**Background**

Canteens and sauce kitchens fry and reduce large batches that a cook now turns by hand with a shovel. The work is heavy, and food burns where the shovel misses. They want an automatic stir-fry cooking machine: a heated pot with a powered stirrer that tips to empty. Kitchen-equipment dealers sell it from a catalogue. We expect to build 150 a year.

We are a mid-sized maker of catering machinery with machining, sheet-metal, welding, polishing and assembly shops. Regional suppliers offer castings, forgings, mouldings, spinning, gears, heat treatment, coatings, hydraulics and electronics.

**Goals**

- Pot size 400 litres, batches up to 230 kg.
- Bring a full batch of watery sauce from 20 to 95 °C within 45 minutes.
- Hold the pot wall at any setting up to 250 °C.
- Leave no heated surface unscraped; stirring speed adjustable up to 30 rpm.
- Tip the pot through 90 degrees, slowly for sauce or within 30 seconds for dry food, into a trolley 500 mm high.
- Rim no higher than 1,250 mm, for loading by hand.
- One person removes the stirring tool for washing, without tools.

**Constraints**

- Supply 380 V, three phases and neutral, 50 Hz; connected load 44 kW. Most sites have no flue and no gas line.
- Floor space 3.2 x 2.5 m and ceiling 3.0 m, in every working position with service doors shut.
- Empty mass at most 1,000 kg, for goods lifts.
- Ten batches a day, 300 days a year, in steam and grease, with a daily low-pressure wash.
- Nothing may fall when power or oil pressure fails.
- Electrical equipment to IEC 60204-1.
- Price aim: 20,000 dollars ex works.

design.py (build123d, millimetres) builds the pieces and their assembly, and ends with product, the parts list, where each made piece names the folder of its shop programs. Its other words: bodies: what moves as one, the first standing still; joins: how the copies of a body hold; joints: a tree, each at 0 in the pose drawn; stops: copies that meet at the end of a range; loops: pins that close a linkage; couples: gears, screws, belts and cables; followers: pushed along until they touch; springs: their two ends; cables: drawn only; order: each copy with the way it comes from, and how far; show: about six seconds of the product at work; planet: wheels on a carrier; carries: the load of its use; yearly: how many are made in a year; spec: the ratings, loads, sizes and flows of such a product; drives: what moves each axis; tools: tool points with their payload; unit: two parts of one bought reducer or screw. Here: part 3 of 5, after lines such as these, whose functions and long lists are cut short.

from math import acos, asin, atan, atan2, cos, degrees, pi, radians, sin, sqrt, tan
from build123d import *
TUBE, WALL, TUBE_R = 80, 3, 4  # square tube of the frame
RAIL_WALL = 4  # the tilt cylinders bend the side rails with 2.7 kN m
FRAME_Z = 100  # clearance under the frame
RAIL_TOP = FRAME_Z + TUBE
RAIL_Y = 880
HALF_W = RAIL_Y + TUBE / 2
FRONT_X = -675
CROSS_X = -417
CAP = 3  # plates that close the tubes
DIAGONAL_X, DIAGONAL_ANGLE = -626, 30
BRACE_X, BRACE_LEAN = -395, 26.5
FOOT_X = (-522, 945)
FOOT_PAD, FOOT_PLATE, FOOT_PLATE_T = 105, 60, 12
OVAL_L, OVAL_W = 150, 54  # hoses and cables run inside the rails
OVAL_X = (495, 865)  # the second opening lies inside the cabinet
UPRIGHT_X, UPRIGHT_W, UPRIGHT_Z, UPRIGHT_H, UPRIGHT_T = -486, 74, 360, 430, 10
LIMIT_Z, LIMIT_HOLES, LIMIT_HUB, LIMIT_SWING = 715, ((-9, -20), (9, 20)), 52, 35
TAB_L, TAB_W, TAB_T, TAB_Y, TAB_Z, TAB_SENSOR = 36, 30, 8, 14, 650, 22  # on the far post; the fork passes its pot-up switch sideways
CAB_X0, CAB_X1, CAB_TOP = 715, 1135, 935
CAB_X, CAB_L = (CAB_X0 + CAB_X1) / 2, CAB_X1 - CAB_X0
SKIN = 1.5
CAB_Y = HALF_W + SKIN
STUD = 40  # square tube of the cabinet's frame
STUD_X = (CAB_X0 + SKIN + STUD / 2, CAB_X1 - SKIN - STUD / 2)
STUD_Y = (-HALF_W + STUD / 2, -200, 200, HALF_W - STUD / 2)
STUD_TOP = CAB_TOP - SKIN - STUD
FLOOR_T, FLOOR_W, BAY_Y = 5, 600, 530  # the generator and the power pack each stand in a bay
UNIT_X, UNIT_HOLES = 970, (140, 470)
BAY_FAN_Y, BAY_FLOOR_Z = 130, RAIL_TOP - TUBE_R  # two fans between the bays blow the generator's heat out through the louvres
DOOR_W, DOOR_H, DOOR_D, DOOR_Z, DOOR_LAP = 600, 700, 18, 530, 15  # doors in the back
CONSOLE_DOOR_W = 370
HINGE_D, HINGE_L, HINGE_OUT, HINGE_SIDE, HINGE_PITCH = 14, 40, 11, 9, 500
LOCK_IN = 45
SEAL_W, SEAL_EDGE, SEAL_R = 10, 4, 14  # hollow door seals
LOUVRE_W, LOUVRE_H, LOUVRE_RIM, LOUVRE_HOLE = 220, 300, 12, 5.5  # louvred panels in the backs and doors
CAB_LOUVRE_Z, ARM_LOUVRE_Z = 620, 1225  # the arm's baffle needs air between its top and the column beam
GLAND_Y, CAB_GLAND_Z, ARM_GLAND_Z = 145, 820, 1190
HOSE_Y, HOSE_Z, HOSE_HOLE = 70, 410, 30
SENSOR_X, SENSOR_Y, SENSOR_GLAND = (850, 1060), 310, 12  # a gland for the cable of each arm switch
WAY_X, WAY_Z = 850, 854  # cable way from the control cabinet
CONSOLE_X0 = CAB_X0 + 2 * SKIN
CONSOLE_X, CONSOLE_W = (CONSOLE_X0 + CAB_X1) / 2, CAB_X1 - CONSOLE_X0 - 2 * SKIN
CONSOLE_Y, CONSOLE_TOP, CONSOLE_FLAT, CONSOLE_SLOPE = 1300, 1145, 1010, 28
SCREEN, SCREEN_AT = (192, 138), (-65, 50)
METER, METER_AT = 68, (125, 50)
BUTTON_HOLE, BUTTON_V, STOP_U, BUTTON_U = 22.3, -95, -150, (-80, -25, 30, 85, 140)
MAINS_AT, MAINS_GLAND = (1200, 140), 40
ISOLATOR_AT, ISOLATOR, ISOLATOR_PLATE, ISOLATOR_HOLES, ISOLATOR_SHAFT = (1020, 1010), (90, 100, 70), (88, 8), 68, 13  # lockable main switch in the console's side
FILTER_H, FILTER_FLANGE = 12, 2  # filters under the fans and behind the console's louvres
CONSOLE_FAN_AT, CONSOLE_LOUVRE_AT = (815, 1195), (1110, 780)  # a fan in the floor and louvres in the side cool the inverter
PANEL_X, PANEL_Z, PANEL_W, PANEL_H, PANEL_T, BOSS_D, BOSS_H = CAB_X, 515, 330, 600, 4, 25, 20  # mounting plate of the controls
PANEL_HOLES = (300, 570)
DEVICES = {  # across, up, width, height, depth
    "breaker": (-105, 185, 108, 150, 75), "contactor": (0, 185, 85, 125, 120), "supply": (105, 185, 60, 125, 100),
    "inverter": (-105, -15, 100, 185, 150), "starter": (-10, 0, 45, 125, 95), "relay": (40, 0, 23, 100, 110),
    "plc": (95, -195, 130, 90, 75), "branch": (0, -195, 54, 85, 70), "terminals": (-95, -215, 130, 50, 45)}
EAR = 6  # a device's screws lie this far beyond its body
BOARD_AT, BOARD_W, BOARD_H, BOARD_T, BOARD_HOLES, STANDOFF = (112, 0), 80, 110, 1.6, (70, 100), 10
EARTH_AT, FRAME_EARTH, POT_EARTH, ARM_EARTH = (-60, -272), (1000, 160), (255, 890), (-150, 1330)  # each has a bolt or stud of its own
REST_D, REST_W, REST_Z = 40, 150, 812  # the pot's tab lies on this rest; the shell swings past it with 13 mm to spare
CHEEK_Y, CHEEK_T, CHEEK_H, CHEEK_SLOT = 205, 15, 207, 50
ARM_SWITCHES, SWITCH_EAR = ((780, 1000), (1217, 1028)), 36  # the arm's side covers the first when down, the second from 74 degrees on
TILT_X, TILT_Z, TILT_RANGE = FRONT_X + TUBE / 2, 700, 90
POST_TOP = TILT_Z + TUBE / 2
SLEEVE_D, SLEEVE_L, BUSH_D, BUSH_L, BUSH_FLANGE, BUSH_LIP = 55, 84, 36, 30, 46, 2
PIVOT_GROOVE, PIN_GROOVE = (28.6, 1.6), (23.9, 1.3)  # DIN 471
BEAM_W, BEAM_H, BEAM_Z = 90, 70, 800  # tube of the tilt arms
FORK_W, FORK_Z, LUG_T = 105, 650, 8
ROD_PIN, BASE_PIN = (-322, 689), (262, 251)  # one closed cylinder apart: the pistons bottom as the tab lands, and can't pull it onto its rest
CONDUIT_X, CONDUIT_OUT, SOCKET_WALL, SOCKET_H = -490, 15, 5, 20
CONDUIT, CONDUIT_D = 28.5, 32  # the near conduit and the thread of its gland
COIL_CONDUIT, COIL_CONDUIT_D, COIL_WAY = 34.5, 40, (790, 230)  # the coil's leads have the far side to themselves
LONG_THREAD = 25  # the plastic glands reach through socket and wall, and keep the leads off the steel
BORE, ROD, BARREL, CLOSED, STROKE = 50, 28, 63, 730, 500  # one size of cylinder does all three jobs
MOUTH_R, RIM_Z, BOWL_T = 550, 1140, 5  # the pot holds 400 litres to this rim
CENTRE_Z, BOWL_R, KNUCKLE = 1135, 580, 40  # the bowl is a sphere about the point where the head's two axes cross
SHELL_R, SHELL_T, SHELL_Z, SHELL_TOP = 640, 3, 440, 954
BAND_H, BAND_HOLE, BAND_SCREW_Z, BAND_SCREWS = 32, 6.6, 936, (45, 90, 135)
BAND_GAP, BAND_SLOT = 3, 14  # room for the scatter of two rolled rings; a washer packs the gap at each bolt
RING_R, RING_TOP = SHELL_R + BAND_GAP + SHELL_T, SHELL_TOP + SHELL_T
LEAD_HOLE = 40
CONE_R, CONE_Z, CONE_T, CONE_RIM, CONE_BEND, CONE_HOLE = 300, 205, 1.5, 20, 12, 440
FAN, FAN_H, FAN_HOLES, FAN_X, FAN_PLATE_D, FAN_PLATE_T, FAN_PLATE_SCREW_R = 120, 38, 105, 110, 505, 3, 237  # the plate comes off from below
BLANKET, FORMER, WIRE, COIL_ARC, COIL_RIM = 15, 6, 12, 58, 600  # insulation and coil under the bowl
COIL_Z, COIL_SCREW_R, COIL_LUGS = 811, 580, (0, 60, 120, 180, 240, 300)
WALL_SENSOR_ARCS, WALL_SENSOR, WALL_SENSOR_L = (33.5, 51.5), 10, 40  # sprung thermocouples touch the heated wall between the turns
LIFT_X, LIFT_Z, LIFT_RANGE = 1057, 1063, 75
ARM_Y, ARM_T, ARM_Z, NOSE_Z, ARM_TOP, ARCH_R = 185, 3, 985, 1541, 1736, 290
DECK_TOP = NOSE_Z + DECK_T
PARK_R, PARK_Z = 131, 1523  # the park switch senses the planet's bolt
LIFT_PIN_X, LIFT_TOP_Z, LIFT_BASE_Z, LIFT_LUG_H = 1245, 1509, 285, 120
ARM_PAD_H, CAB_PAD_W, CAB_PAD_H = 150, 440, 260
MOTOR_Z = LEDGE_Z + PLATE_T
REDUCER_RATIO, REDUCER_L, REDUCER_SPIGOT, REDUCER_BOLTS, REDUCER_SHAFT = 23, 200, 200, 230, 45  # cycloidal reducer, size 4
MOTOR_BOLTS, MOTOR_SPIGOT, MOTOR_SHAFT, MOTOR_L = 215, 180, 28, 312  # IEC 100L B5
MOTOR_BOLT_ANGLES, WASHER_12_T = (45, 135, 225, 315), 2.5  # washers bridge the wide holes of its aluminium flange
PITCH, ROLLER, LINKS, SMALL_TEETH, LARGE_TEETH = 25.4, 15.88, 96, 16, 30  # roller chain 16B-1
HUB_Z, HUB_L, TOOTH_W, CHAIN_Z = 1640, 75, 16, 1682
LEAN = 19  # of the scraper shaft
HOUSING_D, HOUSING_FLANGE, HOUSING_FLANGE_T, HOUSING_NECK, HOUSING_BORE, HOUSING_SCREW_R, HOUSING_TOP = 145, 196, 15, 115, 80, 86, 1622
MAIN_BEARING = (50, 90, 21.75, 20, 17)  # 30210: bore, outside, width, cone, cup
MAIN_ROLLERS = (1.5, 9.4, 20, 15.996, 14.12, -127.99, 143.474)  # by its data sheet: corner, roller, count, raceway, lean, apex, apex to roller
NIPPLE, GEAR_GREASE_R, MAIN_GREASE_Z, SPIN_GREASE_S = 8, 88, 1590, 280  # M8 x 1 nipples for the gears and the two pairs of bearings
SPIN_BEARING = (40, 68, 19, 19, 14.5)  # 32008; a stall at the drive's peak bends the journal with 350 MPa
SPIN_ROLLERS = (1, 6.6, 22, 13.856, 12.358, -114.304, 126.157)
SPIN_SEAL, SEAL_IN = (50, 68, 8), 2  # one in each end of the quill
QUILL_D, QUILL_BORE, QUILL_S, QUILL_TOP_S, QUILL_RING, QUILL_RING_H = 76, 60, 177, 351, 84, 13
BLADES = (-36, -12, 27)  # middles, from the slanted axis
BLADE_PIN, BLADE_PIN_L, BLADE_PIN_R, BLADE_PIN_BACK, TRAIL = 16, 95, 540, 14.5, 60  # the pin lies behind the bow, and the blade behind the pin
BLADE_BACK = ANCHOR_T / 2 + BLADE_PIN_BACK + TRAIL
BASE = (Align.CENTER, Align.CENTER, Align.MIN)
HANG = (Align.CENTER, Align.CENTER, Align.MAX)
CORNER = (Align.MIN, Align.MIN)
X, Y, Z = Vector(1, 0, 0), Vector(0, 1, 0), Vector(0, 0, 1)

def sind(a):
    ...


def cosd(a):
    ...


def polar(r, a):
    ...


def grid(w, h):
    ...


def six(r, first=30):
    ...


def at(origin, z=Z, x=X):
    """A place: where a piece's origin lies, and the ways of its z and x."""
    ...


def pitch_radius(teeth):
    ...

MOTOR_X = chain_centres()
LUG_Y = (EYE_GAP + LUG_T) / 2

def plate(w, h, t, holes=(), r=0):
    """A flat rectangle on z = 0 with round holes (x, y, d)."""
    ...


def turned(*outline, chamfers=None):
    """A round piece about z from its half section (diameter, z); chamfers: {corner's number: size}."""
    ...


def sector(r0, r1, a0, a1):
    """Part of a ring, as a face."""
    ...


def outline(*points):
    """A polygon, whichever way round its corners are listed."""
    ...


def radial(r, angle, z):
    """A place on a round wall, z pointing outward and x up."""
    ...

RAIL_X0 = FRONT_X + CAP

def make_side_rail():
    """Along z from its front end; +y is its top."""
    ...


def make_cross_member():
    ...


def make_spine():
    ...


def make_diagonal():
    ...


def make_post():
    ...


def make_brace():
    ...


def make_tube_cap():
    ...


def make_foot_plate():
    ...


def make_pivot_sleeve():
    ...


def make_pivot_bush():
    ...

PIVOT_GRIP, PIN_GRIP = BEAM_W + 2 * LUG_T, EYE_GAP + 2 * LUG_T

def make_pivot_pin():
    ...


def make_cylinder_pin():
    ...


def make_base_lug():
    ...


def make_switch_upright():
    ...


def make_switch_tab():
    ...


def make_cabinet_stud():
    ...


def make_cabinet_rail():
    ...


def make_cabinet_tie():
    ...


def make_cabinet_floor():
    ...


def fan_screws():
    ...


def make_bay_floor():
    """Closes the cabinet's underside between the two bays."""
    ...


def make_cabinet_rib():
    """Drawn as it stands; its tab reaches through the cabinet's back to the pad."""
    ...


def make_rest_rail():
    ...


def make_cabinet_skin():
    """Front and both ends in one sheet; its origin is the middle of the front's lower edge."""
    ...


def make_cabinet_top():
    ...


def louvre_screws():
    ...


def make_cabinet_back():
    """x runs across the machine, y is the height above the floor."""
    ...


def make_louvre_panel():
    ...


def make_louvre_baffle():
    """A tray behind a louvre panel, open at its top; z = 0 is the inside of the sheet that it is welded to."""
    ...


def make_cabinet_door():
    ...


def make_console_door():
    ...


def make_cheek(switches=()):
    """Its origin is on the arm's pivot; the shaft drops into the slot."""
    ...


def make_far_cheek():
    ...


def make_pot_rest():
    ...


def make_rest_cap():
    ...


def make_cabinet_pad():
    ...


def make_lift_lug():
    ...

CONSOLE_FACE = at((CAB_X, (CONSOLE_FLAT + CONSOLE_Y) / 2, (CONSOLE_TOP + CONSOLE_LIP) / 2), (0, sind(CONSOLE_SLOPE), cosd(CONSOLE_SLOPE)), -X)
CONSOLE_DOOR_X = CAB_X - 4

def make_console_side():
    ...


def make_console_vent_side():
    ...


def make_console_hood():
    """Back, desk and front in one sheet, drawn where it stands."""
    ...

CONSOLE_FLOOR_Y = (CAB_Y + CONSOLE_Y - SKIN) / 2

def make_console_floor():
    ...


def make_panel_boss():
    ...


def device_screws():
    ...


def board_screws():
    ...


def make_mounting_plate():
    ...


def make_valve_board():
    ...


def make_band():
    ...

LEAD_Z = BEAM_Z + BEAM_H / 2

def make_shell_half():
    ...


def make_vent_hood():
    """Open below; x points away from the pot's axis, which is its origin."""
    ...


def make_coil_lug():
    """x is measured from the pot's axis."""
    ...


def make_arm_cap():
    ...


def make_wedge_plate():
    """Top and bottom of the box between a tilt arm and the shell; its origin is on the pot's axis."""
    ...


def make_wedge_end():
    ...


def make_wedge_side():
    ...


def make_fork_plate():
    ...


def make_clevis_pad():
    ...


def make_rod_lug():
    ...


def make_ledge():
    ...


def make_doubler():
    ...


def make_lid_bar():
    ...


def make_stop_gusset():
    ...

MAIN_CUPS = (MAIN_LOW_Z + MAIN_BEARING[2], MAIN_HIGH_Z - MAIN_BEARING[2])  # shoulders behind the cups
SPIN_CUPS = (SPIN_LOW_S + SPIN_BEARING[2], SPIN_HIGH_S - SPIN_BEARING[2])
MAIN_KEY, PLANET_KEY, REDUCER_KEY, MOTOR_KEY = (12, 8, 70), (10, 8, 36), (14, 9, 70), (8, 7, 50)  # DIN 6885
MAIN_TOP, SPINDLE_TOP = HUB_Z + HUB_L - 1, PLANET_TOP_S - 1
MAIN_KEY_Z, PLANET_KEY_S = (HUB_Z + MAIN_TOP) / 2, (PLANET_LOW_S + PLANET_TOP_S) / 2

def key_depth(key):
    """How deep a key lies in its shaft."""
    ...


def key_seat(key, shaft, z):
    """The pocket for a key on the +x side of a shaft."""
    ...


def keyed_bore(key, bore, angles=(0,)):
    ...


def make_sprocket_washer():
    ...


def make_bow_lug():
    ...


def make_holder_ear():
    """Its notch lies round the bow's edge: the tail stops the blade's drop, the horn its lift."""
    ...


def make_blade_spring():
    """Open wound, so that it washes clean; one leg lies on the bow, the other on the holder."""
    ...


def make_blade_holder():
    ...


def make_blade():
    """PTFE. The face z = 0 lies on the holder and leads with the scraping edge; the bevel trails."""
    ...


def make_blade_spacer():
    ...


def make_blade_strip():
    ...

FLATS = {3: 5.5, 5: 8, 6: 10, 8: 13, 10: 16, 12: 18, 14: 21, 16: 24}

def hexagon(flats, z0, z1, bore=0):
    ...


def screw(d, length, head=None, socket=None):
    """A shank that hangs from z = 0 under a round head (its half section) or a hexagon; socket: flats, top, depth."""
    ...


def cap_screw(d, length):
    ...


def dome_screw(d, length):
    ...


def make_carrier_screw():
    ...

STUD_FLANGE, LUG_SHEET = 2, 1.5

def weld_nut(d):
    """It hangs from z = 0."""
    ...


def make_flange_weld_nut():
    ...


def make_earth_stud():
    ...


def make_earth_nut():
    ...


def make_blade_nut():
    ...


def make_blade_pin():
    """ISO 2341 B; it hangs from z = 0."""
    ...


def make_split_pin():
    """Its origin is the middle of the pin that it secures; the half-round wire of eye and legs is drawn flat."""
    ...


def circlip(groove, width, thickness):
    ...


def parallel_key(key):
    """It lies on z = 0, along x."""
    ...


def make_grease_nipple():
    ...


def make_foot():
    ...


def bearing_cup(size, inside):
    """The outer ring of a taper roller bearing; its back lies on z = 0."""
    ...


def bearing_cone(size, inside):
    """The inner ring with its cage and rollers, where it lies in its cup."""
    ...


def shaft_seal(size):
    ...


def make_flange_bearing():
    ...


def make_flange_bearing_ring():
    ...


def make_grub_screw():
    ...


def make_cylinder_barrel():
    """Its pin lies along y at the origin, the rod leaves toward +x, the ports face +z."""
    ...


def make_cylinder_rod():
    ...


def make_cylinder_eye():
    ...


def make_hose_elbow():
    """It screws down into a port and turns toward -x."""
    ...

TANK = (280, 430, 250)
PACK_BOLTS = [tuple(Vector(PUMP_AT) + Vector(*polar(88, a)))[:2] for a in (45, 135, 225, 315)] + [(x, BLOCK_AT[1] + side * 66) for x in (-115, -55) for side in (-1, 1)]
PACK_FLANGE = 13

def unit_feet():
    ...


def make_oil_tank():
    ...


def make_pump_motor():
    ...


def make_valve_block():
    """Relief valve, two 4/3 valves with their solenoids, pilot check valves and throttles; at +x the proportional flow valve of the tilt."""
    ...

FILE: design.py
def make_motor_rotor():
    with BuildPart() as rotor:
        add(turned((0, 60), (MOTOR_SHAFT, 60), (MOTOR_SHAFT, -60.1), (97.2, -60.1), (97.2, -189.9), (MOTOR_SHAFT, -189.9), (MOTOR_SHAFT, -238), (0, -238), chamfers={1: 1}))
        with Locations((MOTOR_SHAFT / 2 - 1, 0, 32)):
            Box(8, 8, 50)  # key
    return rotor.part


def make_reducer_case():
    """It hangs from its flange at z = 0."""
    low = -REDUCER_L
    with BuildPart() as case:
        add(turned((55.1, 5), (REDUCER_SPIGOT, 5), (REDUCER_SPIGOT, 0), (260, 0), (260, -18), (140, -18), (170, -70), (230, -80), (230, -140), (170, -150), (170, low + 20),
                   (250, low + 20), (250, low), (MOTOR_SPIGOT + 0.05, low), (MOTOR_SPIGOT + 0.05, low + 5), (50.1, low + 5), (50.1, -125), (160, -125), (160, -80), (55.1, -80), chamfers={1: 1}))
        with Locations(*six(REDUCER_BOLTS / 2)):
            Cylinder(10 / 2, 36, mode=Mode.SUBTRACT)
        with Locations((0, 0, low)), PolarLocations(MOTOR_BOLTS / 2, 4, 45):
            Cylinder(12 / 2, 40, mode=Mode.SUBTRACT)
    return case.part


def make_reducer_input():
    with BuildPart() as cam:
        add(turned((0, -100.5), (150, -100.5), (150, -124.9), (50, -124.9), (50, 6 - REDUCER_L), (0, 6 - REDUCER_L)))
        with BuildSketch(Plane.XY.offset(-REDUCER_L)):
            add(keyed_bore(MOTOR_KEY, MOTOR_SHAFT))
        extrude(amount=62, mode=Mode.SUBTRACT)
    return cam.part


def make_reducer_output():
    top, shoulder = MAIN_TOP - MOTOR_Z, HUB_Z - MOTOR_Z
    with BuildPart() as shaft:
        add(turned((0, -100), (150, -100), (150, -80.1), (55, -80.1), (55, shoulder), (REDUCER_SHAFT, shoulder), (REDUCER_SHAFT, top), (12, top), (12, top - 28), (0, top - 28), chamfers={6: 1}))
        add(key_seat(REDUCER_KEY, REDUCER_SHAFT, MAIN_KEY_Z - MOTOR_Z), mode=Mode.SUBTRACT)
    return shaft.part


def sprocket(teeth, bore, key, angles=(0,)):
    """Its hub stands on z = 0; a tooth gap and the keyway point to +x."""
    r, seat = pitch_radius(teeth), 0.51 * ROLLER
    with BuildPart() as wheel:
        with BuildSketch(Plane.XY.offset(CHAIN_Z - HUB_Z - TOOTH_W / 2)):
            Circle(r + 6.5)
            with PolarLocations(r, teeth):
                Circle(seat, mode=Mode.SUBTRACT)
                add(outline((-2.5, seat - 0.4), (-2.5, 0.4 - seat), (9, -seat - 4.2), (9, seat + 4.2)), mode=Mode.SUBTRACT)
        extrude(amount=TOOTH_W)
        Cylinder(42, HUB_L, align=BASE)
        with BuildSketch():
            add(keyed_bore(key, bore, angles))
        extrude(amount=HUB_L, mode=Mode.SUBTRACT)
    return wheel.part


def chain_pins():
    """From the far side of the large sprocket round both; the chain is symmetric about y = 0."""
    large, small = pitch_radius(LARGE_TEETH), pitch_radius(SMALL_TEETH)
    a = degrees(asin((large - small) / MOTOR_X))
    wrap, run, pins = LARGE_TEETH * (90 + a) / 360, MOTOR_X * cosd(a) / PITCH, []
    for k in range(LINKS // 2 + 1):
        if k <= wrap:
            pins.append(Vector(*polar(large, 180 - k * 360 / LARGE_TEETH)))
        elif k <= wrap + run:
            pins.append(Vector(*polar(large, 90 - a)) + Vector(*polar((k - wrap) * PITCH, -a)))
        else:
            pins.append(Vector(MOTOR_X, 0) + Vector(*polar(small, (LINKS / 2 - k) * 360 / SMALL_TEETH)))
    return pins + [Vector(p.X, -p.Y) for p in pins[-2:0:-1]]


def make_chain():
    # all links as one solid
    pins, inside, plates = chain_pins(), 17, 7
    links = [Location((p + q) / 2, (0, 0, degrees(atan2(q.Y - p.Y, q.X - p.X)))) for p, q in zip(pins, pins[1:] + pins[:1])]
    with BuildSketch(mode=Mode.PRIVATE) as side:
        with Locations(*pins):
            Circle(21 / 2)
        with Locations(*links):
            Rectangle(PITCH, 16.5)
    with BuildPart() as chain:
        with BuildSketch(Plane.XY.offset(inside / 2), Plane.XY.offset(-inside / 2 - plates)):
            add(side.sketch)
        extrude(amount=plates)
        with Locations(*pins):
            Cylinder(ROLLER / 2, inside)
    return chain.part


# ================================================================ bought: heating
def bowl_layer(r0, r1, a0, a1):
    """The section of a layer under the bowl, about the bowl's centre."""
    return sector(r0, r1, a0 - 90, a1 - 90)


FORMER_R = BOWL_R + BOWL_T + BLANKET
JUNCTION_Y, JUNCTION = -557, (90, 36, 40)
WALL_SENSORS = [Rot(180 - a, 0, 0) * Pos(0, 0, FORMER_R + FORMER) for a in WALL_SENSOR_ARCS]  # from the bowl's centre; z points outward


def make_blanket():
    with BuildPart() as blanket:
        with BuildSketch(Plane.XZ):
            add(bowl_layer(FORMER_R - BLANKET + 0.5, FORMER_R, 4, COIL_ARC - 1))
        revolve(axis=Axis.Z)
        with Locations(*WALL_SENSORS):
            Cylinder(WALL_SENSOR / 2, 2 * WALL_SENSOR_L, mode=Mode.SUBTRACT)
    return blanket.part


def make_coil_former():
    rim = COIL_Z - CENTRE_Z
    with BuildPart() as former:
        with BuildSketch(Plane.XZ):
            add(bowl_layer(FORMER_R, FORMER_R + FORMER, 5, COIL_ARC))
            with Locations((FORMER_R * sind(COIL_ARC) + 1, rim)):
                Rectangle(COIL_RIM - FORMER_R * sind(COIL_ARC) - 1, FORMER, align=CORNER)
        revolve(axis=Axis.Z)
        with Locations((0, JUNCTION_Y, rim + FORMER), (0, -JUNCTION_Y, rim + FORMER)):
            Box(*JUNCTION, align=BASE)  # terminals: near for the fans and the thermocouples, far for the coil
        with Locations(*WALL_SENSORS):
            Cylinder(WALL_SENSOR / 2, 4 * FORMER, mode=Mode.SUBTRACT)  # tapped M10 x 1
        with Locations(*[(*polar(COIL_SCREW_R, a), rim) for a in COIL_LUGS]):
            Cylinder(11 / 2, 4 * FORMER, mode=Mode.SUBTRACT)
    return former.part


def make_coil_winding():
    r = FORMER_R + FORMER
    with BuildPart() as winding:
        with BuildSketch(Plane.XZ):
            add(bowl_layer(r, r + WIRE / 3, 9, 55))
            with Locations(*[polar(r + WIRE / 2 + 0.5, a - 90) for a in range(11, 55, 3)]):
                Circle(WIRE / 2)
        revolve(axis=Axis.Z)
        with Locations(*WALL_SENSORS):
            Cylinder(WALL_SENSOR / 2 + 4, 2 * WIRE, mode=Mode.SUBTRACT)
    return winding.part


def make_coil_ferrites():
    r = FORMER_R + FORMER + WIRE + 0.5
    with BuildPart(mode=Mode.PRIVATE) as bar:
        with BuildSketch(Plane.XZ):
            add(bowl_layer(r, r + 10, 13, 51))
        extrude(amount=15, both=True)
    with BuildPart() as ferrites:
        with BuildSketch(Plane.XZ):
            add(bowl_layer(r + 4, r + 13, 14, 16))
        revolve(axis=Axis.Z)
        with PolarLocations(0, 12, 15):
            add(bar.part)
    return ferrites.part


def make_thermocouple():
    with BuildPart() as sensor:
        add(turned((0, 11), (8, 11), (8, -30), (0, -30)))
        add(hexagon(13, -8, 0))
    return sensor.part


def make_wall_thermocouple():
    """Its shoulder lies on the coil's former at z = 0; its spring presses the tip onto the bowl."""
    tip = -FORMER - BLANKET
    with BuildPart() as sensor:
        add(turned((0, tip), (6, tip), (6, -FORMER), (WALL_SENSOR, -FORMER), (WALL_SENSOR, 0), (12, 0), (12, 24), (8, 24), (8, WALL_SENSOR_L), (0, WALL_SENSOR_L)))
        add(hexagon(13, 16, 24))
    return sensor.part


def make_food_probe():
    """Wireless; it hangs from z = 0."""
    return turned((0, 14), (12, 14), (12, 0), (24, 0), (24, -22), (19, -24), (19, -225), (8, -240), (8, -490), (0, -500))


def make_fan():
    with BuildPart() as fan:
        add(plate(FAN, FAN, FAN_H, [(0, 0, FAN - 4)] + [(x, y, 4.5) for x, y in grid(FAN_HOLES, FAN_HOLES)], r=6))
        Cylinder(26, FAN_H, align=BASE)
        Box(FAN, 6, 4, align=BASE)
        Box(6, FAN, 4, align=BASE)
        with Locations((0, 0, FAN_H / 2 + 2)), PolarLocations(40, 5, 18):
            Box(32, 34, 2, rotation=(40, 0, 0))
    return fan.part


def air_filter(w, h, margin, screws, hole):
    """A flanged cage on z = 0; the washable mat that slides into it is not drawn."""
    with BuildPart() as cage:
        add(plate(w, h, FILTER_FLANGE, [(x, y, hole) for x, y in screws], r=6))
        with BuildSketch() as pocket:
            Rectangle(w - 2 * margin, h - 2 * margin)
            chamfer(vertices(), 26)
        extrude(amount=FILTER_H)
        with BuildSketch():
            offset(pocket.sketch, -2, kind=Kind.INTERSECTION)
        extrude(amount=FILTER_H - 2, mode=Mode.SUBTRACT)
        with BuildSketch():
            offset(pocket.sketch, -4, kind=Kind.INTERSECTION)
            with GridLocations(1, 14, 1, int((h - 2 * margin) / 14) - 1):
                Rectangle(w, 2, mode=Mode.SUBTRACT)
        extrude(amount=FILTER_H, mode=Mode.SUBTRACT)
    return cage.part


def make_fan_filter():
    return air_filter(FAN + 4, FAN + 4, 1, fan_screws(), 4.5)


def make_louvre_filter():
    return air_filter(LOUVRE_W, LOUVRE_H, 20, louvre_screws(), LOUVRE_HOLE)


GENERATOR_H = 560


def make_generator():
    with BuildPart() as generator:
        add(unit_feet())
        with BuildSketch():
            RectangleRounded(*TANK[:2], 6)
        extrude(amount=GENERATOR_H)
        with BuildSketch(Plane.YZ.offset(TANK[0] / 2)):
            with Locations((0, 160)), GridLocations(190, 22, 2, 10):
                Rectangle(160, 10)  # air grilles
            with Locations((0, 460)):
                Rectangle(120, 60)  # display
        extrude(amount=-4, mode=Mode.SUBTRACT)
    return generator.part


# ================================================================ bought: controls and fittings
def device(name):
    """Switchgear with a row of terminals above and below its nose, and two ears for its screws."""
    _, _, w, h, d = DEVICES[name]
    ways = max(round(w / 28), 1)
    with BuildPart() as unit:
        add(plate(min(w, 30), h + 2 * EAR + 10, 3, [(0, side * (h / 2 + EAR), 4.5) for side in (-1, 1)]))
        Box(w, h, 0.8 * d, align=BASE)
        Box(w - 2, 0.45 * h, d, align=BASE)
        with Locations((0, 0, 0.8 * d)), GridLocations(w / ways, 0.75 * h, ways, 2):
            Cylinder(4, 6, mode=Mode.SUBTRACT)
    return unit.part


def make_main_switch():
    """The contacts with their terminal shrouds, behind a sheet whose face is z = 0."""
    with BuildPart() as body:
        with Locations((0, 0, -SKIN)):
            Box(*ISOLATOR, align=HANG)
            Hole(8.1 / 2, 20)
            with GridLocations(ISOLATOR_HOLES, ISOLATOR_HOLES, 2, 2):
                Hole(4 / 2, 14)
    return body.part


def make_main_switch_plate():
    side, t = ISOLATOR_PLATE
    with BuildPart() as front:
        add(plate(side, side, t, [(0, 0, 8.1)] + [(x, y, 4.5) for x, y in grid(ISOLATOR_HOLES, ISOLATOR_HOLES)], r=5))
        Cylinder(16.2 / 2, t / 2, align=BASE, mode=Mode.SUBTRACT)
    return front.part


def make_main_switch_knob():
    """Drawn on; its grip takes a padlock."""
    t = ISOLATOR_PLATE[1]
    with BuildPart() as knob:
        add(turned((0, -20), (8, -20), (8, 1), (16, 1), (16, t / 2 - 0.1), (8, t / 2 - 0.1), (8, t), (64, t), (62, t + 10), (0, t + 10)))
        with BuildSketch(Plane.XY.offset(t + 10)):
            SlotOverall(60, 14, rotation=90)
        extrude(amount=20)
        with Locations(at((0, 16, t + 20), X, Y)):
            Cylinder(8 / 2, 20, mode=Mode.SUBTRACT)
    return knob.part


def make_standoff():
    with BuildPart() as standoff:
        add(hexagon(FLATS[3], 0, STANDOFF))
        Cylinder(1.5, 6, align=HANG)
        with Locations((0, 0, STANDOFF)):
            Cylinder(1.5, 7, align=HANG, mode=Mode.SUBTRACT)
    return standoff.part


def make_earth_lug():
    """Its eye lies on the origin, its tail points to +y."""
    with BuildPart() as tag:
        with Locations((0, 9)):
            add(plate(12, 30, LUG_SHEET, [(0, -9, 6.4)], r=5))
    return tag.part


def instrument(w, h, depth, window):
    """A panel instrument for a cut-out w x h, its bezel on z = 0."""
    with BuildPart() as case:
        add(plate(w + 12, h + 12, 5, r=3))
        Box(w - 1, h - 1, depth, align=HANG)
        with Locations((0, 0, 5)):
            Box(window[0] + 3, window[1] + 3, 1, align=HANG, mode=Mode.SUBTRACT)
    return case.part


def instrument_clip(w, h):
    with BuildPart() as clip:
        with BuildSketch(Plane.XY.offset(-SKIN)):
            Rectangle(w + 10, h + 10)
            Rectangle(w - 1, h - 1, mode=Mode.SUBTRACT)
        extrude(amount=-10)
    return clip.part


SCREEN_GLASS, METER_GLASS = (172, 112), (50, 36)


def make_button_body():
    return turned((0, -48), (20, -48), (20, -14), (22, -14), (22, 0), (29.5, 0), (29.5, 11), (23, 11), (23, 4), (0, 4), chamfers={6: 1.5})


def make_button_cap():
    return turned((0, 4), (23, 4), (23, 11), (0, 12))


def make_stop_head():
    return turned((0, 4), (23, 4), (23, 20), (40, 22), (40, 33), (30, 38), (0, 39))


PROXIMITY_L = 65


def make_proximity_switch():
    """It senses at z = 0."""
    return turned((0, 0), (12, 0), (12, PROXIMITY_L - 8), (10.5, PROXIMITY_L - 8), (10.5, PROXIMITY_L), (0, PROXIMITY_L))


LIMIT = (28, 64, 25)


def make_limit_switch():
    with BuildPart() as switch:
        add(plate(*LIMIT, [(x, y, 4.5) for x, y in LIMIT_HOLES], r=3))
        with Locations((0, LIMIT_HUB)):
            Box(26, 40, LIMIT[2], align=BASE)
            add(turned((0, 8), (10.1, 8), (10.1, 12.1), (8.1, 12.1), (8.1, LIMIT[2]), (0, LIMIT[2])), mode=Mode.SUBTRACT)
    return switch.part


def make_switch_lever():
    """Its origin is on its shaft; the tilt arm lies on its roller and presses it in."""
    roller = Vector(33, BEAM_Z - LIMIT_Z - LIMIT_HUB - 9)
    with BuildPart() as lever:
        add(turned((0, 8.1), (10, 8.1), (10, 12), (8, 12), (8, LIMIT[2] + 0.5), (12, LIMIT[2] + 0.5), (12, 32), (0, 32)))
        with BuildSketch(Plane.XY.offset(28)):
            SlotCenterToCenter(2 * roller.length, 9, rotation=degrees(atan2(roller.Y, roller.X)))
        extrude(amount=3)
        with Locations((roller.X, roller.Y, 31)):
            Cylinder(9, 7, align=BASE)
    return lever.part


GLANDS = {12: (16, 5.5, 26), 25: (30, 16.5, 32), 32: (36, 25.5, 42), 40: (45, 28.5, 48)}  # flats, bore, height


def gland(d, length=12):
    flats, bore, height = GLANDS[d]
    with BuildPart() as body:
        add(turned((bore, -length), (d, -length), (d, 0), (flats - 3, 0), (flats - 3, height - 4), (bore + 3, height), (bore, height)))
        add(hexagon(flats, 0, 6, bore))
        add(hexagon(flats, 12, height - 10, bore))
    return body.part


def grommet(length, width, sheet):
    """Edging for a round or oval hole in a sheet whose face is z = 0."""
    with BuildPart() as ring:
        for grow, z, height in ((8, 0, 3), (0, -sheet, sheet), (3, -sheet - 2, 2)):
            with BuildSketch(Plane.XY.offset(z)):
                for more, mode in ((grow, Mode.ADD), (-5, Mode.SUBTRACT)):
                    SlotOverall(length + more, width + more, mode=mode) if length > width else Circle((width + more) / 2, mode=mode)
            extrude(amount=height)
    return ring.part


TIE_UP, TIE_SIDE = 85, 10


def cable_tie(conduit):
    """Round a brace and the conduit on it."""
    half, reach = TUBE / 2, conduit + 3
    with BuildPart() as tie:
        with BuildSketch():
            for grow, mode in ((1.3, Mode.ADD), (0, Mode.SUBTRACT)):
                h, w = half + grow, reach / 2 + grow
                add(outline((-h, -h), (h, -h), (h + reach, TIE_SIDE - w), (h + reach, TIE_SIDE + w), (h, h), (-h, h)), mode=mode)
        extrude(amount=4.8)
    return tie.part


def door_seal(width):
    """As it lies between a door's pan and the wall, squeezed by a quarter."""
    with BuildPart() as seal:
        with BuildSketch():
            for inset, mode in ((0, Mode.ADD), (SEAL_W, Mode.SUBTRACT)):
                RectangleRounded(width - 2 * (SEAL_EDGE + inset), DOOR_H - 2 * (SEAL_EDGE + inset), SEAL_R - inset, mode=mode)
        extrude(amount=DOOR_D - SKIN)
    return seal.part


def make_hinge_pin():
    """The frame's half of a weld-on hinge; its foot points to -x."""
    with BuildPart() as half:
        add(turned((0, -HINGE_L), (HINGE_D, -HINGE_L), (HINGE_D, 0), (8, 0), (8, 28), (0, 28), chamfers={1: 4, 4: 1}))
        with Locations((-HINGE_OUT / 2, 0, -2)):
            Box(HINGE_OUT, 8, HINGE_L - 8, align=HANG)
    return half.part


def make_hinge_knuckle():
    with BuildPart() as half:
        add(turned((0, 0), (HINGE_D, 0), (HINGE_D, HINGE_L), (0, HINGE_L), chamfers={2: 4}))
        with Locations((HINGE_SIDE / 2, 0, 2)):
            Box(HINGE_SIDE, 8, HINGE_L - 8, align=BASE)
        Cylinder(8.1 / 2, 30, align=BASE, mode=Mode.SUBTRACT)
    return half.part


CAM_DEPTH = DOOR_D + SKIN + 0.5


def make_lock_barrel():
    with BuildPart() as barrel:
        add(turned((13.1, 0.5 - CAM_DEPTH), (19, 0.5 - CAM_DEPTH), (19, 0), (13.1, 0)))
        Box(20, 16, 2 * CAM_DEPTH, mode=Mode.INTERSECT)
        add(turned((13.1, 0), (23, 0), (22, 2.5), (13.1, 2.5)))
    return barrel.part


def make_lock_plug():
    with BuildPart() as plug:
        add(turned((0, -CAM_DEPTH - 2), (8, -CAM_DEPTH - 2), (8, -CAM_DEPTH), (13, -CAM_DEPTH), (13, 2.5), (15, 2.5), (15, 3.5), (0, 3.5)))
        Box(2, 8, 16, mode=Mode.SUBTRACT)
    return plug.part


def make_lock_cam():
    with BuildPart() as cam:
        with BuildSketch(Plane.XY.offset(-CAM_DEPTH)):
            with Locations((LOCK_IN / 2 - 4, 0)):
                SlotOverall(LOCK_IN + 8, 16)
            Circle(4, mode=Mode.SUBTRACT)
        extrude(amount=-2)
    return cam.part


# ================================================================ places
SIDES = (-1, 1)  # near, far
SLANT = Pos(0, 0, CENTRE_Z) * Rot(0, LEAN, 0)
SLANT_WAY = Vector(sind(LEAN), 0, cosd(LEAN))
BRACE_WAY = Vector(-sind(BRACE_LEAN), 0, cosd(BRACE_LEAN))
CROSS_XS = (CROSS_X, CAB_X0 + SKIN + TUBE / 2, CAB_X1 - SKIN - TUBE / 2)
FEET = [(x, side * RAIL_Y) for side in SIDES for x in FOOT_X]
UNIT_Z = RAIL_TOP + FLOOR_T
PANEL = at((PANEL_X, CAB_Y + BOSS_H + PANEL_T, PANEL_Z), Y, -X)  # on the mounting plate's face
LIMIT_AT = at((UPRIGHT_X, TUBE / 2 - RAIL_Y, LIMIT_Z), -Y)
PACK = Pos(UNIT_X, BAY_Y, UNIT_Z)
DOORS = [(at((CAB_X1, -BAY_Y, DOOR_Z), X, Y), DOOR_W), (at((CAB_X1, BAY_Y, DOOR_Z), X, -Y), DOOR_W), (at((CONSOLE_DOOR_X, CONSOLE_Y, DOOR_Z), Y, -X), CONSOLE_DOOR_W)]
LOCKS = [place * Pos(width / 2 - LOCK_IN, 0, DOOR_D) for place, width in DOORS]
PINS = [(Vector(x, side * RAIL_Y, z), side) for side in SIDES for x, z in (BASE_PIN, ROD_PIN)] + [(Vector(LIFT_PIN_X, 0, z), -1) for z in (LIFT_BASE_Z, LIFT_TOP_Z)]
SPANS = [PINS[k + 1][0] - PINS[k][0] for k in (0, 2, 4)]  # near tilt, far tilt, lift
BARRELS = [at(PINS[2 * k][0], span.normalized().cross(Y) * -1, span.normalized()) for k, span in enumerate(SPANS)]
RODS = [place * Pos(span.length - CLOSED, 0, 0) for place, span in zip(BARRELS, SPANS)]
PROXIMITY = [at((x, ARM_Y + 2, z), Y) for x, z in ARM_SWITCHES] + [at((FRONT_X - TAB_SENSOR, RAIL_Y + BEAM_W / 2 - 2.5, TAB_Z), -Y), Pos(PARK_R, 0, PARK_Z)]
PROXIMITY_NUTS = (CHEEK_Y - ARM_Y - 2, CHEEK_Y - ARM_Y - 2, BEAM_W / 2 - 2.5 - TAB_Y + TAB_T / 2, DECK_TOP - PARK_Z)
BACK_GLANDS = [(at((CAB_X1, side * GLAND_Y, z), X, Y), t) for z, t in ((CAB_GLAND_Z, SKIN), (ARM_GLAND_Z, ARM_T)) for side in SIDES]
SOCKETS = [at((CONDUIT_X, side * (RAIL_Y + CONDUIT_OUT), BEAM_Z), -Z) for side in SIDES]
COIL_GLANDS = [SOCKETS[1] * Pos(0, 0, SOCKET_H), at((CAB_X0, *COIL_WAY), -X, Y)]
BEARINGS = [at((LIFT_X, side * CHEEK_Y, LIFT_Z), Y * side) for side in SIDES]
BUTTONS = [CONSOLE_FACE * Pos(u, BUTTON_V) for u in (STOP_U, *BUTTON_U)]
BOW = SLANT * at((0, 0, 0), -Y)
BLADE_PLACES = [BOW * Rot(0, 0, middle) * Rot(0, 180 * (middle < 0), 0) * Pos(0, 0, BLADE_BACK) for middle in BLADES]  # z trails
BLADE_HINGES = [place * at((0, -BLADE_PIN_R, -TRAIL), -X, Z) for place in BLADE_PLACES]

NIPPLES = [radial(HOUSING_NECK / 2, 180, MAIN_GREASE_Z), Pos(GEAR_GREASE_R, 0, DECK_TOP + HOUSING_FLANGE_T), SLANT * radial(QUILL_D / 2, 90, SPIN_GREASE_S)]
BAND_ANGLES = [a + half for half in (180, 0) for a in BAND_SCREWS]
MAINS = at((CAB_X1, *MAINS_AT), X, Y)
MAIN_SWITCH = at((CAB_X1, *ISOLATOR_AT), X, Y)
FANS = [*[(Pos(side * FAN_X, 0, CONE_Z), FAN_PLATE_T) for side in SIDES], (Pos(*CONSOLE_FAN_AT, FRAME_Z + SKIN), SKIN + FILTER_FLANGE),  # each with what its screws clamp under it
        *[(Pos(CAB_X, side * BAY_FAN_Y, BAY_FLOOR_Z), SKIN + FILTER_FLANGE) for side in SIDES], (Pos(CAB_X, 0, ARM_Z + ARM_T), ARM_T + FILTER_FLANGE)]
EARTH_STUDS = [at((FRAME_EARTH[0], CAB_Y, FRAME_EARTH[1]), Y, -X), at((*polar(SHELL_R - SHELL_T - 0.03, POT_EARTH[0]), POT_EARTH[1]), (*polar(-1, POT_EARTH[0]), 0), (*polar(1, POT_EARTH[0] + 90), 0)),
               at((CAB_X1 - ARM_T, *ARM_EARTH), -X, Y)]
EARTH_LUGS = [place * Pos(0, 0, STUD_FLANGE) for place in EARTH_STUDS] + [PANEL * Pos(*EARTH_AT) * Rot(0, 0, -90)]
TIES = [at((BRACE_X, side * RAIL_Y, RAIL_TOP), BRACE_WAY, Y.cross(BRACE_WAY)) * Pos(0, 0, TIE_UP) for side in SIDES]


def spot(place, x=0, y=0, z=0):
    return (place * Pos(x, y, z)).position


def way(place, x=0, y=0, z=1):
    return spot(place, x, y, z) - place.position


def standing(x, y, z, t):
    """A plate drawn as seen from the near side, its thickness t centred on y."""
    return at((x, y + t / 2, z), -Y)


def wedge_wall(start, angle, side, length, t):
    """A wall of a tilt arm's box; its inner face runs from start toward the shell."""
    along, out = Vector(sind(angle), -side * cosd(angle)), Vector(cosd(angle), side * sind(angle))
    return at(Vector(start[0], -side * start[1], BEAM_Z + BEAM_H / 2) + along * (length / 2) + out * t, out, along)


def hinge_places(k):
    """A door's lower and upper hinge; their pins point at each other, so that it can't be lifted off."""
    place, width = DOORS[k]
    return [spot(place, -width / 2 - HINGE_SIDE, 0, HINGE_OUT) + Z * (side * HINGE_PITCH / 2) for side in SIDES]


def key_place(key, shaft, z):
    return at((shaft / 2 - key_depth(key), 0, z), X, Z)


if __name__ == "__main__":
    side_rail, cross_member, diagonal, post, brace, tube_cap = make_side_rail(), make_cross_member(), make_diagonal(), make_post(), make_brace(), make_tube_cap()
    foot_plate, foot, pivot_sleeve, pivot_bush, base_lug = make_foot_plate(), make_foot(), make_pivot_sleeve(), make_pivot_bush(), make_base_lug()
    stud, cabinet_rail, cabinet_tie, cabinet_floor = make_cabinet_stud(), make_cabinet_rail(), make_cabinet_tie(), make_cabinet_floor()
    rest_cap, lift_lug, panel_boss, louvre_panel, louvre_baffle = make_rest_cap(), make_lift_lug(), make_panel_boss(), make_louvre_panel(), make_louvre_baffle()
    cabinet_door, hinge_pin, hinge_knuckle = make_cabinet_door(), make_hinge_pin(), make_hinge_knuckle()
    lock_barrel, lock_plug, lock_cam, lock_nut = make_lock_barrel(), make_lock_plug(), make_lock_cam(), hexagon(22, -SKIN - 3, -SKIN, 19)
    shell_half, band, vent_hood, coil_lug, fan = make_shell_half(), make_band(), make_vent_hood(), make_coil_lug(), make_fan()
    arm_cap, wedge_plate, wedge_end, wedge_side = make_arm_cap(), make_wedge_plate(), make_wedge_end(), make_wedge_side()
    fork_plate, clevis_pad, rod_lug, pivot_pin, cylinder_pin = make_fork_plate(), make_clevis_pad(), make_rod_lug(), make_pivot_pin(), make_cylinder_pin()
    barrel, rod, eye, elbow, nipple = make_cylinder_barrel(), make_cylinder_rod(), make_cylinder_eye(), make_hose_elbow(), make_grease_nipple()
    ledge, doubler, lid_bar, stop_gusset = make_ledge(), make_doubler(), make_lid_bar(), make_stop_gusset()
    flange_bearing, flange_ring, grub_screw, sprocket_washer = make_flange_bearing(), make_flange_bearing_ring(), make_grub_screw(), make_sprocket_washer()
    main_cup, main_cone = bearing_cup(MAIN_BEARING, MAIN_ROLLERS), bearing_cone(MAIN_BEARING, MAIN_ROLLERS)
    spin_cup, spin_cone = bearing_cup(SPIN_BEARING, SPIN_ROLLERS), bearing_cone(SPIN_BEARING, SPIN_ROLLERS)
    main_places = [at((0, 0, MAIN_CUPS[0]), -Z), Pos(0, 0, MAIN_CUPS[1])]
    spin_places = [SLANT * at((0, 0, SPIN_CUPS[0]), -Z), SLANT * Pos(0, 0, SPIN_CUPS[1])]
    blade, blade_strip, proximity, standoff = make_blade(), make_blade_strip(), make_proximity_switch(), make_standoff()
    bow_lug, holder_ear, blade_holder, blade_spring, blade_spacer = make_bow_lug(), make_holder_ear(), make_blade_holder(), make_blade_spring(), make_blade_spacer()
    blade_pin, split_pin, blade_nut, spindle_seal, planet_key = make_blade_pin(), make_split_pin(), make_blade_nut(), shaft_seal(SPIN_SEAL), parallel_key(PLANET_KEY)
    button_body, button_cap, button_nut = make_button_body(), make_button_cap(), hexagon(26, -SKIN - 6, -SKIN, 22)
    gland_25, gland_nut_25, cabinet_rib = gland(25), hexagon(30, -5, 0, 25), make_cabinet_rib()
    gland_12, gland_nut_12, lead_grommet = gland(SENSOR_GLAND), hexagon(17, -5, 0, SENSOR_GLAND), grommet(LEAD_HOLE, LEAD_HOLE, SHELL_T)
    coil_gland, gland_nut_40 = gland(COIL_CONDUIT_D, LONG_THREAD), hexagon(46, -5, 0, MAINS_GLAND)
    cabinet_seal, fan_filter, wall_sensor = door_seal(DOOR_W), make_fan_filter(), make_wall_thermocouple()
    band_washer, isolator_screw = turned((6.4, 0), (14, 0), (14, BAND_GAP), (6.4, BAND_GAP)), dome_screw(4, 20)
    weld_nut_5, weld_nut_6, weld_nut_8 = weld_nut(5), make_flange_weld_nut(), weld_nut(8)
    earth_stud, earth_lug, earth_nut, head_key = make_earth_stud(), make_earth_lug(), make_earth_nut(), parallel_key(MAIN_KEY)
    rail_grommet, hose_grommet = grommet(OVAL_L, OVAL_W, RAIL_WALL), grommet(HOSE_HOLE, HOSE_HOLE, SKIN)
    clip_30, clip_25, thin_nut_16, thin_nut_12, nut_5 = circlip(PIVOT_GROOVE[0], 3.5, 1.5), circlip(PIN_GROOVE[0], 3, 1.2), hexagon(24, 0, 8, 16), hexagon(18, 0, 6, 12), hexagon(8, 0, 4.7, 5)
    nut_4, washer_12, washer_8 = hexagon(7, 0, 3.2, 4), turned((13, 0), (24, 0), (24, WASHER_12_T), (13, WASHER_12_T)), turned((8.4, 0), (16, 0), (16, 1.6), (8.4, 1.6))
    band_bolt, unit_bolt, coil_bolt, blade_bolt, housing_bolt = screw(6, 16), screw(8, 16), screw(8, 16), screw(8, 30), screw(10, 25)
    end_bolt, plate_bolt, motor_bolt, bearing_bolt, reducer_bolt = screw(12, 25), screw(12, 30), screw(12, 30), screw(14, 30), screw(10, 30)
    sun_screw, fan_screw, limit_screw, carrier_screw = cap_screw(8, 30), cap_screw(4, 50), cap_screw(4, 35), make_carrier_screw()
    lid_screw, plate_screw, louvre_screw, device_screw, board_screw = dome_screw(6, 10), dome_screw(6, 12), dome_screw(5, 10), dome_screw(4, 8), dome_screw(3, 6)
    louvres = [at((CAB_X1, y, z), X, Y) for y, z in ((0, CAB_LOUVRE_Z), (0, ARM_LOUVRE_Z), CONSOLE_LOUVRE_AT)] + [at((CAB_X1 + DOOR_D, side * BAY_Y, DOOR_Z), X, Y) for side in SIDES]
    pivots = [at((TILT_X, side * (RAIL_Y + PIVOT_GRIP / 2), TILT_Z), Y * side) for side in SIDES]
    pins = [at(centre + Y * (side * PIN_GRIP / 2), Y * side) for centre, side in PINS]
    controls = {name: PANEL * Pos(u, v) for name, (u, v, *_) in DEVICES.items()}
    screen, meter, reducer = CONSOLE_FACE * Pos(*SCREEN_AT), CONSOLE_FACE * Pos(*METER_AT), Pos(MOTOR_X, 0, MOTOR_Z)
    motor_seats = [reducer * at((*polar(MOTOR_BOLTS / 2, a), -REDUCER_L - 13), -Z) for a in MOTOR_BOLT_ANGLES]
    coil = Pos(0, 0, CENTRE_Z)

    assembly = Compound(children=[
        *[at((RAIL_X0, side * RAIL_Y, FRAME_Z + TUBE / 2), X, Y) * side_rail for side in SIDES],  # Side rail
        *[at((x, TUBE / 2 - RAIL_Y, FRAME_Z + TUBE / 2), Y) * cross_member for x in CROSS_XS],  # Cross member
        at((CROSS_X + TUBE / 2, 0, FRAME_Z + TUBE / 2), X, Y) * make_spine(),  # Spine-1
        *[at((DIAGONAL_X, side * (RAIL_Y - TUBE / 2), FRAME_Z + TUBE / 2), (sind(DIAGONAL_ANGLE), -side * cosd(DIAGONAL_ANGLE), 0), (cosd(DIAGONAL_ANGLE), side * sind(DIAGONAL_ANGLE), 0)) * diagonal for side in SIDES],  # Diagonal
        *[Pos(TILT_X, side * RAIL_Y, RAIL_TOP) * post for side in SIDES],  # Post
        *[Pos(BRACE_X, side * RAIL_Y, RAIL_TOP) * Rot(0, -BRACE_LEAN, 0) * brace for side in SIDES],  # Brace
        *[at((FRONT_X, side * RAIL_Y, FRAME_Z + TUBE / 2), X, Y) * tube_cap for side in SIDES],  # Tube cap
        *[Pos(TILT_X, side * RAIL_Y, POST_TOP - CAP) * tube_cap for side in SIDES],  # Tube cap
        *[Pos(x, y, FRAME_Z - FOOT_PLATE_T) * foot_plate for x, y in FEET],  # Foot plate
        *[Pos(x, y, FRAME_Z - FOOT_PLATE_T - 8) * thin_nut_16 for x, y in FEET],  # Thin nut M16
        *[Pos(x, y, 0) * foot for x, y in FEET],  # Foot
        *[at((TILT_X, side * RAIL_Y, TILT_Z), Y) * pivot_sleeve for side in SIDES],  # Pivot sleeve
        *[at((TILT_X, side * RAIL_Y + end * SLEEVE_L / 2, TILT_Z), Y * end) * pivot_bush for side in SIDES for end in SIDES],  # Pivot bush
        *[standing(BASE_PIN[0], side * RAIL_Y + end * LUG_Y, BASE_PIN[1], LUG_T) * base_lug for side in SIDES for end in SIDES],  # Base lug
        standing(UPRIGHT_X, TUBE / 2 - RAIL_Y + UPRIGHT_T / 2, UPRIGHT_Z + UPRIGHT_H / 2, UPRIGHT_T) * make_switch_upright(),  # Switch upright-1
        standing(FRONT_X - TAB_L / 2, RAIL_Y + TAB_Y, TAB_Z, TAB_T) * make_switch_tab(),  # Switch tab-1
        *[Pos(x, y, RAIL_TOP) * stud for x in STUD_X for y in STUD_Y],  # Cabinet stud
        *[at((x, -HALF_W, STUD_TOP + STUD / 2), Y) * cabinet_rail for x in STUD_X],  # Cabinet rail
        *[at((STUD_X[0] + STUD / 2, y, STUD_TOP + STUD / 2), X, Y) * cabinet_tie for y in STUD_Y],  # Cabinet tie
        *[Pos(CAB_X, side * BAY_Y, RAIL_TOP) * cabinet_floor for side in SIDES],  # Cabinet floor
        *[Pos(UNIT_X + x, side * BAY_Y + y, RAIL_TOP) * weld_nut_8 for side in SIDES for x, y in grid(*UNIT_HOLES)],  # Weld nut M8
        Pos(CAB_X, 0, BAY_FLOOR_Z - SKIN) * make_bay_floor(),  # Bay floor-1
        *[standing(0, side * LUG_Y, 0, LUG_T) * cabinet_rib for side in SIDES],  # Cabinet rib
        at((STUD_X[0], STUD_Y[1] + STUD / 2, REST_Z + STUD / 2), Y) * make_rest_rail(),  # Rest rail-1
        Pos(CAB_X0, 0, FRAME_Z) * make_cabinet_skin(),  # Cabinet skin-1
        Pos(CAB_X, 0, CAB_TOP - SKIN) * make_cabinet_top(),  # Cabinet top-1
        at((CAB_X1 - SKIN, 0, 0), X, Y) * make_cabinet_back(),  # Cabinet back-1
        standing(LIFT_X, CHEEK_T / 2 - CHEEK_Y, LIFT_Z, CHEEK_T) * make_cheek(),  # Cheek-1
        standing(LIFT_X, CHEEK_Y - CHEEK_T / 2, LIFT_Z, CHEEK_T) * make_far_cheek(),  # Far cheek-1
        Pos(CAB_X0 - REST_D / 2, 0, REST_Z + CAP) * make_pot_rest(),  # Pot rest-1
        *[Pos(CAB_X0 - REST_D / 2, 0, z) * rest_cap for z in (REST_Z, RING_TOP - CAP)],  # Rest cap
        at((CAB_X1, 0, FRAME_Z + CAB_PAD_H / 2), X, Y) * make_cabinet_pad(),  # Cabinet pad-1
        *[at((LIFT_PIN_X, end * LUG_Y + LUG_T / 2, z), -Y, -Z) * lift_lug for z in (LIFT_BASE_Z, LIFT_TOP_Z) for end in SIDES],  # Lift lug
        at((CONSOLE_X0, 0, 0), X, Y) * make_console_side(),  # Console side-1
        at((CAB_X1 - SKIN, 0, 0), X, Y) * make_console_vent_side(),  # Console vent side-1
        Location() * make_console_hood(),  # Console hood-1
        Pos(CONSOLE_X, CONSOLE_FLOOR_Y, FRAME_Z) * make_console_floor(),  # Console floor-1
        *[PANEL * Pos(x, y, -PANEL_T - BOSS_H) * panel_boss for x, y in grid(*PANEL_HOLES)],  # Panel boss
        *[place * louvre_panel for place in louvres],  # Louvre panel
        *[louvres[k] * Pos(0, 0, -t) * louvre_baffle for k, t in ((0, SKIN), (1, ARM_T), (3, SKIN), (4, SKIN))],  # Louvre baffle
        *[place * Pos(x, y, SKIN) * louvre_screw for place in louvres for x, y in louvre_screws()],  # Louvre screw
        louvres[2] * at((0, 0, -SKIN), -Z) * make_louvre_filter(),  # Louvre filter-1
        *[louvres[k] * Pos(x, y, -SKIN - FILTER_FLANGE * (k == 2) - 4.7) * nut_5 for k in (0, 2, 3, 4) for x, y in louvre_screws()],  # Nut M5
        *[louvres[1] * Pos(x, y, -ARM_T) * weld_nut_5 for x, y in louvre_screws()],  # Weld nut M5
        *[place * cabinet_door for place, _ in DOORS[:2]],  # Cabinet door
        DOORS[2][0] * make_console_door(),  # Console door-1
        *[place * cabinet_seal for place, _ in DOORS[:2]],  # Cabinet door seal
        DOORS[2][0] * door_seal(CONSOLE_DOOR_W),  # Console door seal-1
        *[at(p, Z * -side, way(DOORS[k][0])) * hinge_pin for k in range(3) for p, side in zip(hinge_places(k), SIDES)],  # Hinge pin
        *[at(p, Z * -side, way(DOORS[k][0], 1, 0, 0)) * hinge_knuckle for k in range(3) for p, side in zip(hinge_places(k), SIDES)],  # Hinge knuckle
        *[place * lock_barrel for place in LOCKS],  # Lock barrel
        *[place * lock_plug for place in LOCKS],  # Lock plug
        *[place * lock_cam for place in LOCKS],  # Lock cam
        *[place * lock_nut for place in LOCKS],  # Lock nut
        *[Pos(x, side * RAIL_Y, RAIL_TOP) * rail_grommet for side in SIDES for x in OVAL_X],  # Rail grommet
        at((WAY_X, CAB_Y, WAY_Z), Y) * grommet(OVAL_L, OVAL_W, SKIN),  # Wall grommet-1
        *[at((CAB_X1, side * HOSE_Y, HOSE_Z), X, Y) * hose_grommet for side in SIDES],  # Hose grommet
        *[Pos(x, SENSOR_Y, CAB_TOP) * gland_12 for x in SENSOR_X],  # Gland M12
        *[Pos(x, SENSOR_Y, CAB_TOP - SKIN) * gland_nut_12 for x in SENSOR_X],  # Gland nut M12
        *[place * gland_25 for place, _ in BACK_GLANDS],  # Gland M25
        *[place * Pos(0, 0, -t) * gland_nut_25 for place, t in BACK_GLANDS],  # Gland nut M25
        MAINS * gland(MAINS_GLAND),  # Gland M40-1
        *[place * Pos(0, 0, -SKIN) * gland_nut_40 for place in (MAINS, COIL_GLANDS[1])],  # Gland nut M40
        SOCKETS[0] * Pos(0, 0, SOCKET_H) * gland(CONDUIT_D, LONG_THREAD),  # Gland M32-1
        *[place * coil_gland for place in COIL_GLANDS],  # Coil gland
        *[at((0, side * (SHELL_R - SHELL_T), LEAD_Z), Y * -side) * lead_grommet for side in SIDES],  # Lead grommet
        TIES[0] * cable_tie(CONDUIT),  # Cable tie-1
        TIES[1] * cable_tie(COIL_CONDUIT),  # Far cable tie-1
        MAIN_SWITCH * make_main_switch(),  # Main switch-1
        MAIN_SWITCH * make_main_switch_plate(),  # Main switch plate-1
        MAIN_SWITCH * make_main_switch_knob(),  # Main switch knob-1
        *[MAIN_SWITCH * Pos(x, y, ISOLATOR_PLATE[1]) * isolator_screw for x, y in grid(ISOLATOR_HOLES, ISOLATOR_HOLES)],  # Main switch screw
        Pos(UNIT_X, -BAY_Y, UNIT_Z) * make_generator(),  # Generator-1
        PACK * make_oil_tank(),  # Oil tank-1
        PACK * make_pump_motor(),  # Pump motor-1
        PACK * make_valve_block(),  # Valve block-1
        *[PACK * Pos(x, y, TANK[2] + PACK_FLANGE) * housing_bolt for x, y in PACK_BOLTS],  # Pack bolt
        *[Pos(UNIT_X + x, side * BAY_Y + y, UNIT_Z + 4) * unit_bolt for side in SIDES for x, y in grid(*UNIT_HOLES)],  # Unit bolt
        PANEL * Pos(0, 0, -PANEL_T) * make_mounting_plate(),  # Mounting plate-1
        *[PANEL * Pos(x, y) * unit_bolt for x, y in grid(*PANEL_HOLES)],  # Unit bolt
        controls["breaker"] * device("breaker"),  # Breaker-1
        controls["contactor"] * device("contactor"),  # Contactor-1
        controls["supply"] * device("supply"),  # Power supply-1
        controls["inverter"] * device("inverter"),  # Inverter-1
        controls["starter"] * device("starter"),  # Pump starter-1
        controls["relay"] * device("relay"),  # Safety relay-1
        controls["plc"] * device("plc"),  # PLC-1
        controls["branch"] * device("branch"),  # Branch breaker-1
        controls["terminals"] * device("terminals"),  # Mains terminals-1
        *[PANEL * Pos(x, y, 3) * device_screw for x, y in device_screws()],  # Device screw
        *[place * earth_stud for place in EARTH_STUDS],  # Earth stud
        *[place * earth_lug for place in EARTH_LUGS],  # Earth lug
        *[place * Pos(0, 0, LUG_SHEET) * earth_nut for place in EARTH_LUGS[:3]],  # Earth nut
        PANEL * Pos(*EARTH_AT, LUG_SHEET) * screw(6, 16),  # Earth bolt-1
        PANEL * at((*EARTH_AT, -PANEL_T), -Z) * earth_nut,  # Earth nut-4
        *[PANEL * Pos(x, y) * standoff for x, y in board_screws()],  # Standoff
        PANEL * Pos(*BOARD_AT, STANDOFF) * make_valve_board(),  # Valve board-1
        *[PANEL * Pos(x, y, STANDOFF + BOARD_T) * board_screw for x, y in board_screws()],  # Board screw
        screen * instrument(*SCREEN, 32, SCREEN_GLASS),  # Touchscreen-1
        screen * Pos(0, 0, 4) * plate(*SCREEN_GLASS, 1),  # Screen glass-1
        screen * instrument_clip(*SCREEN),  # Screen clip-1
        meter * instrument(METER, METER, 70, METER_GLASS),  # Temperature meter-1
        meter * Pos(0, 0, 4) * plate(*METER_GLASS, 1),  # Meter glass-1
        meter * instrument_clip(METER, METER),  # Meter clip-1
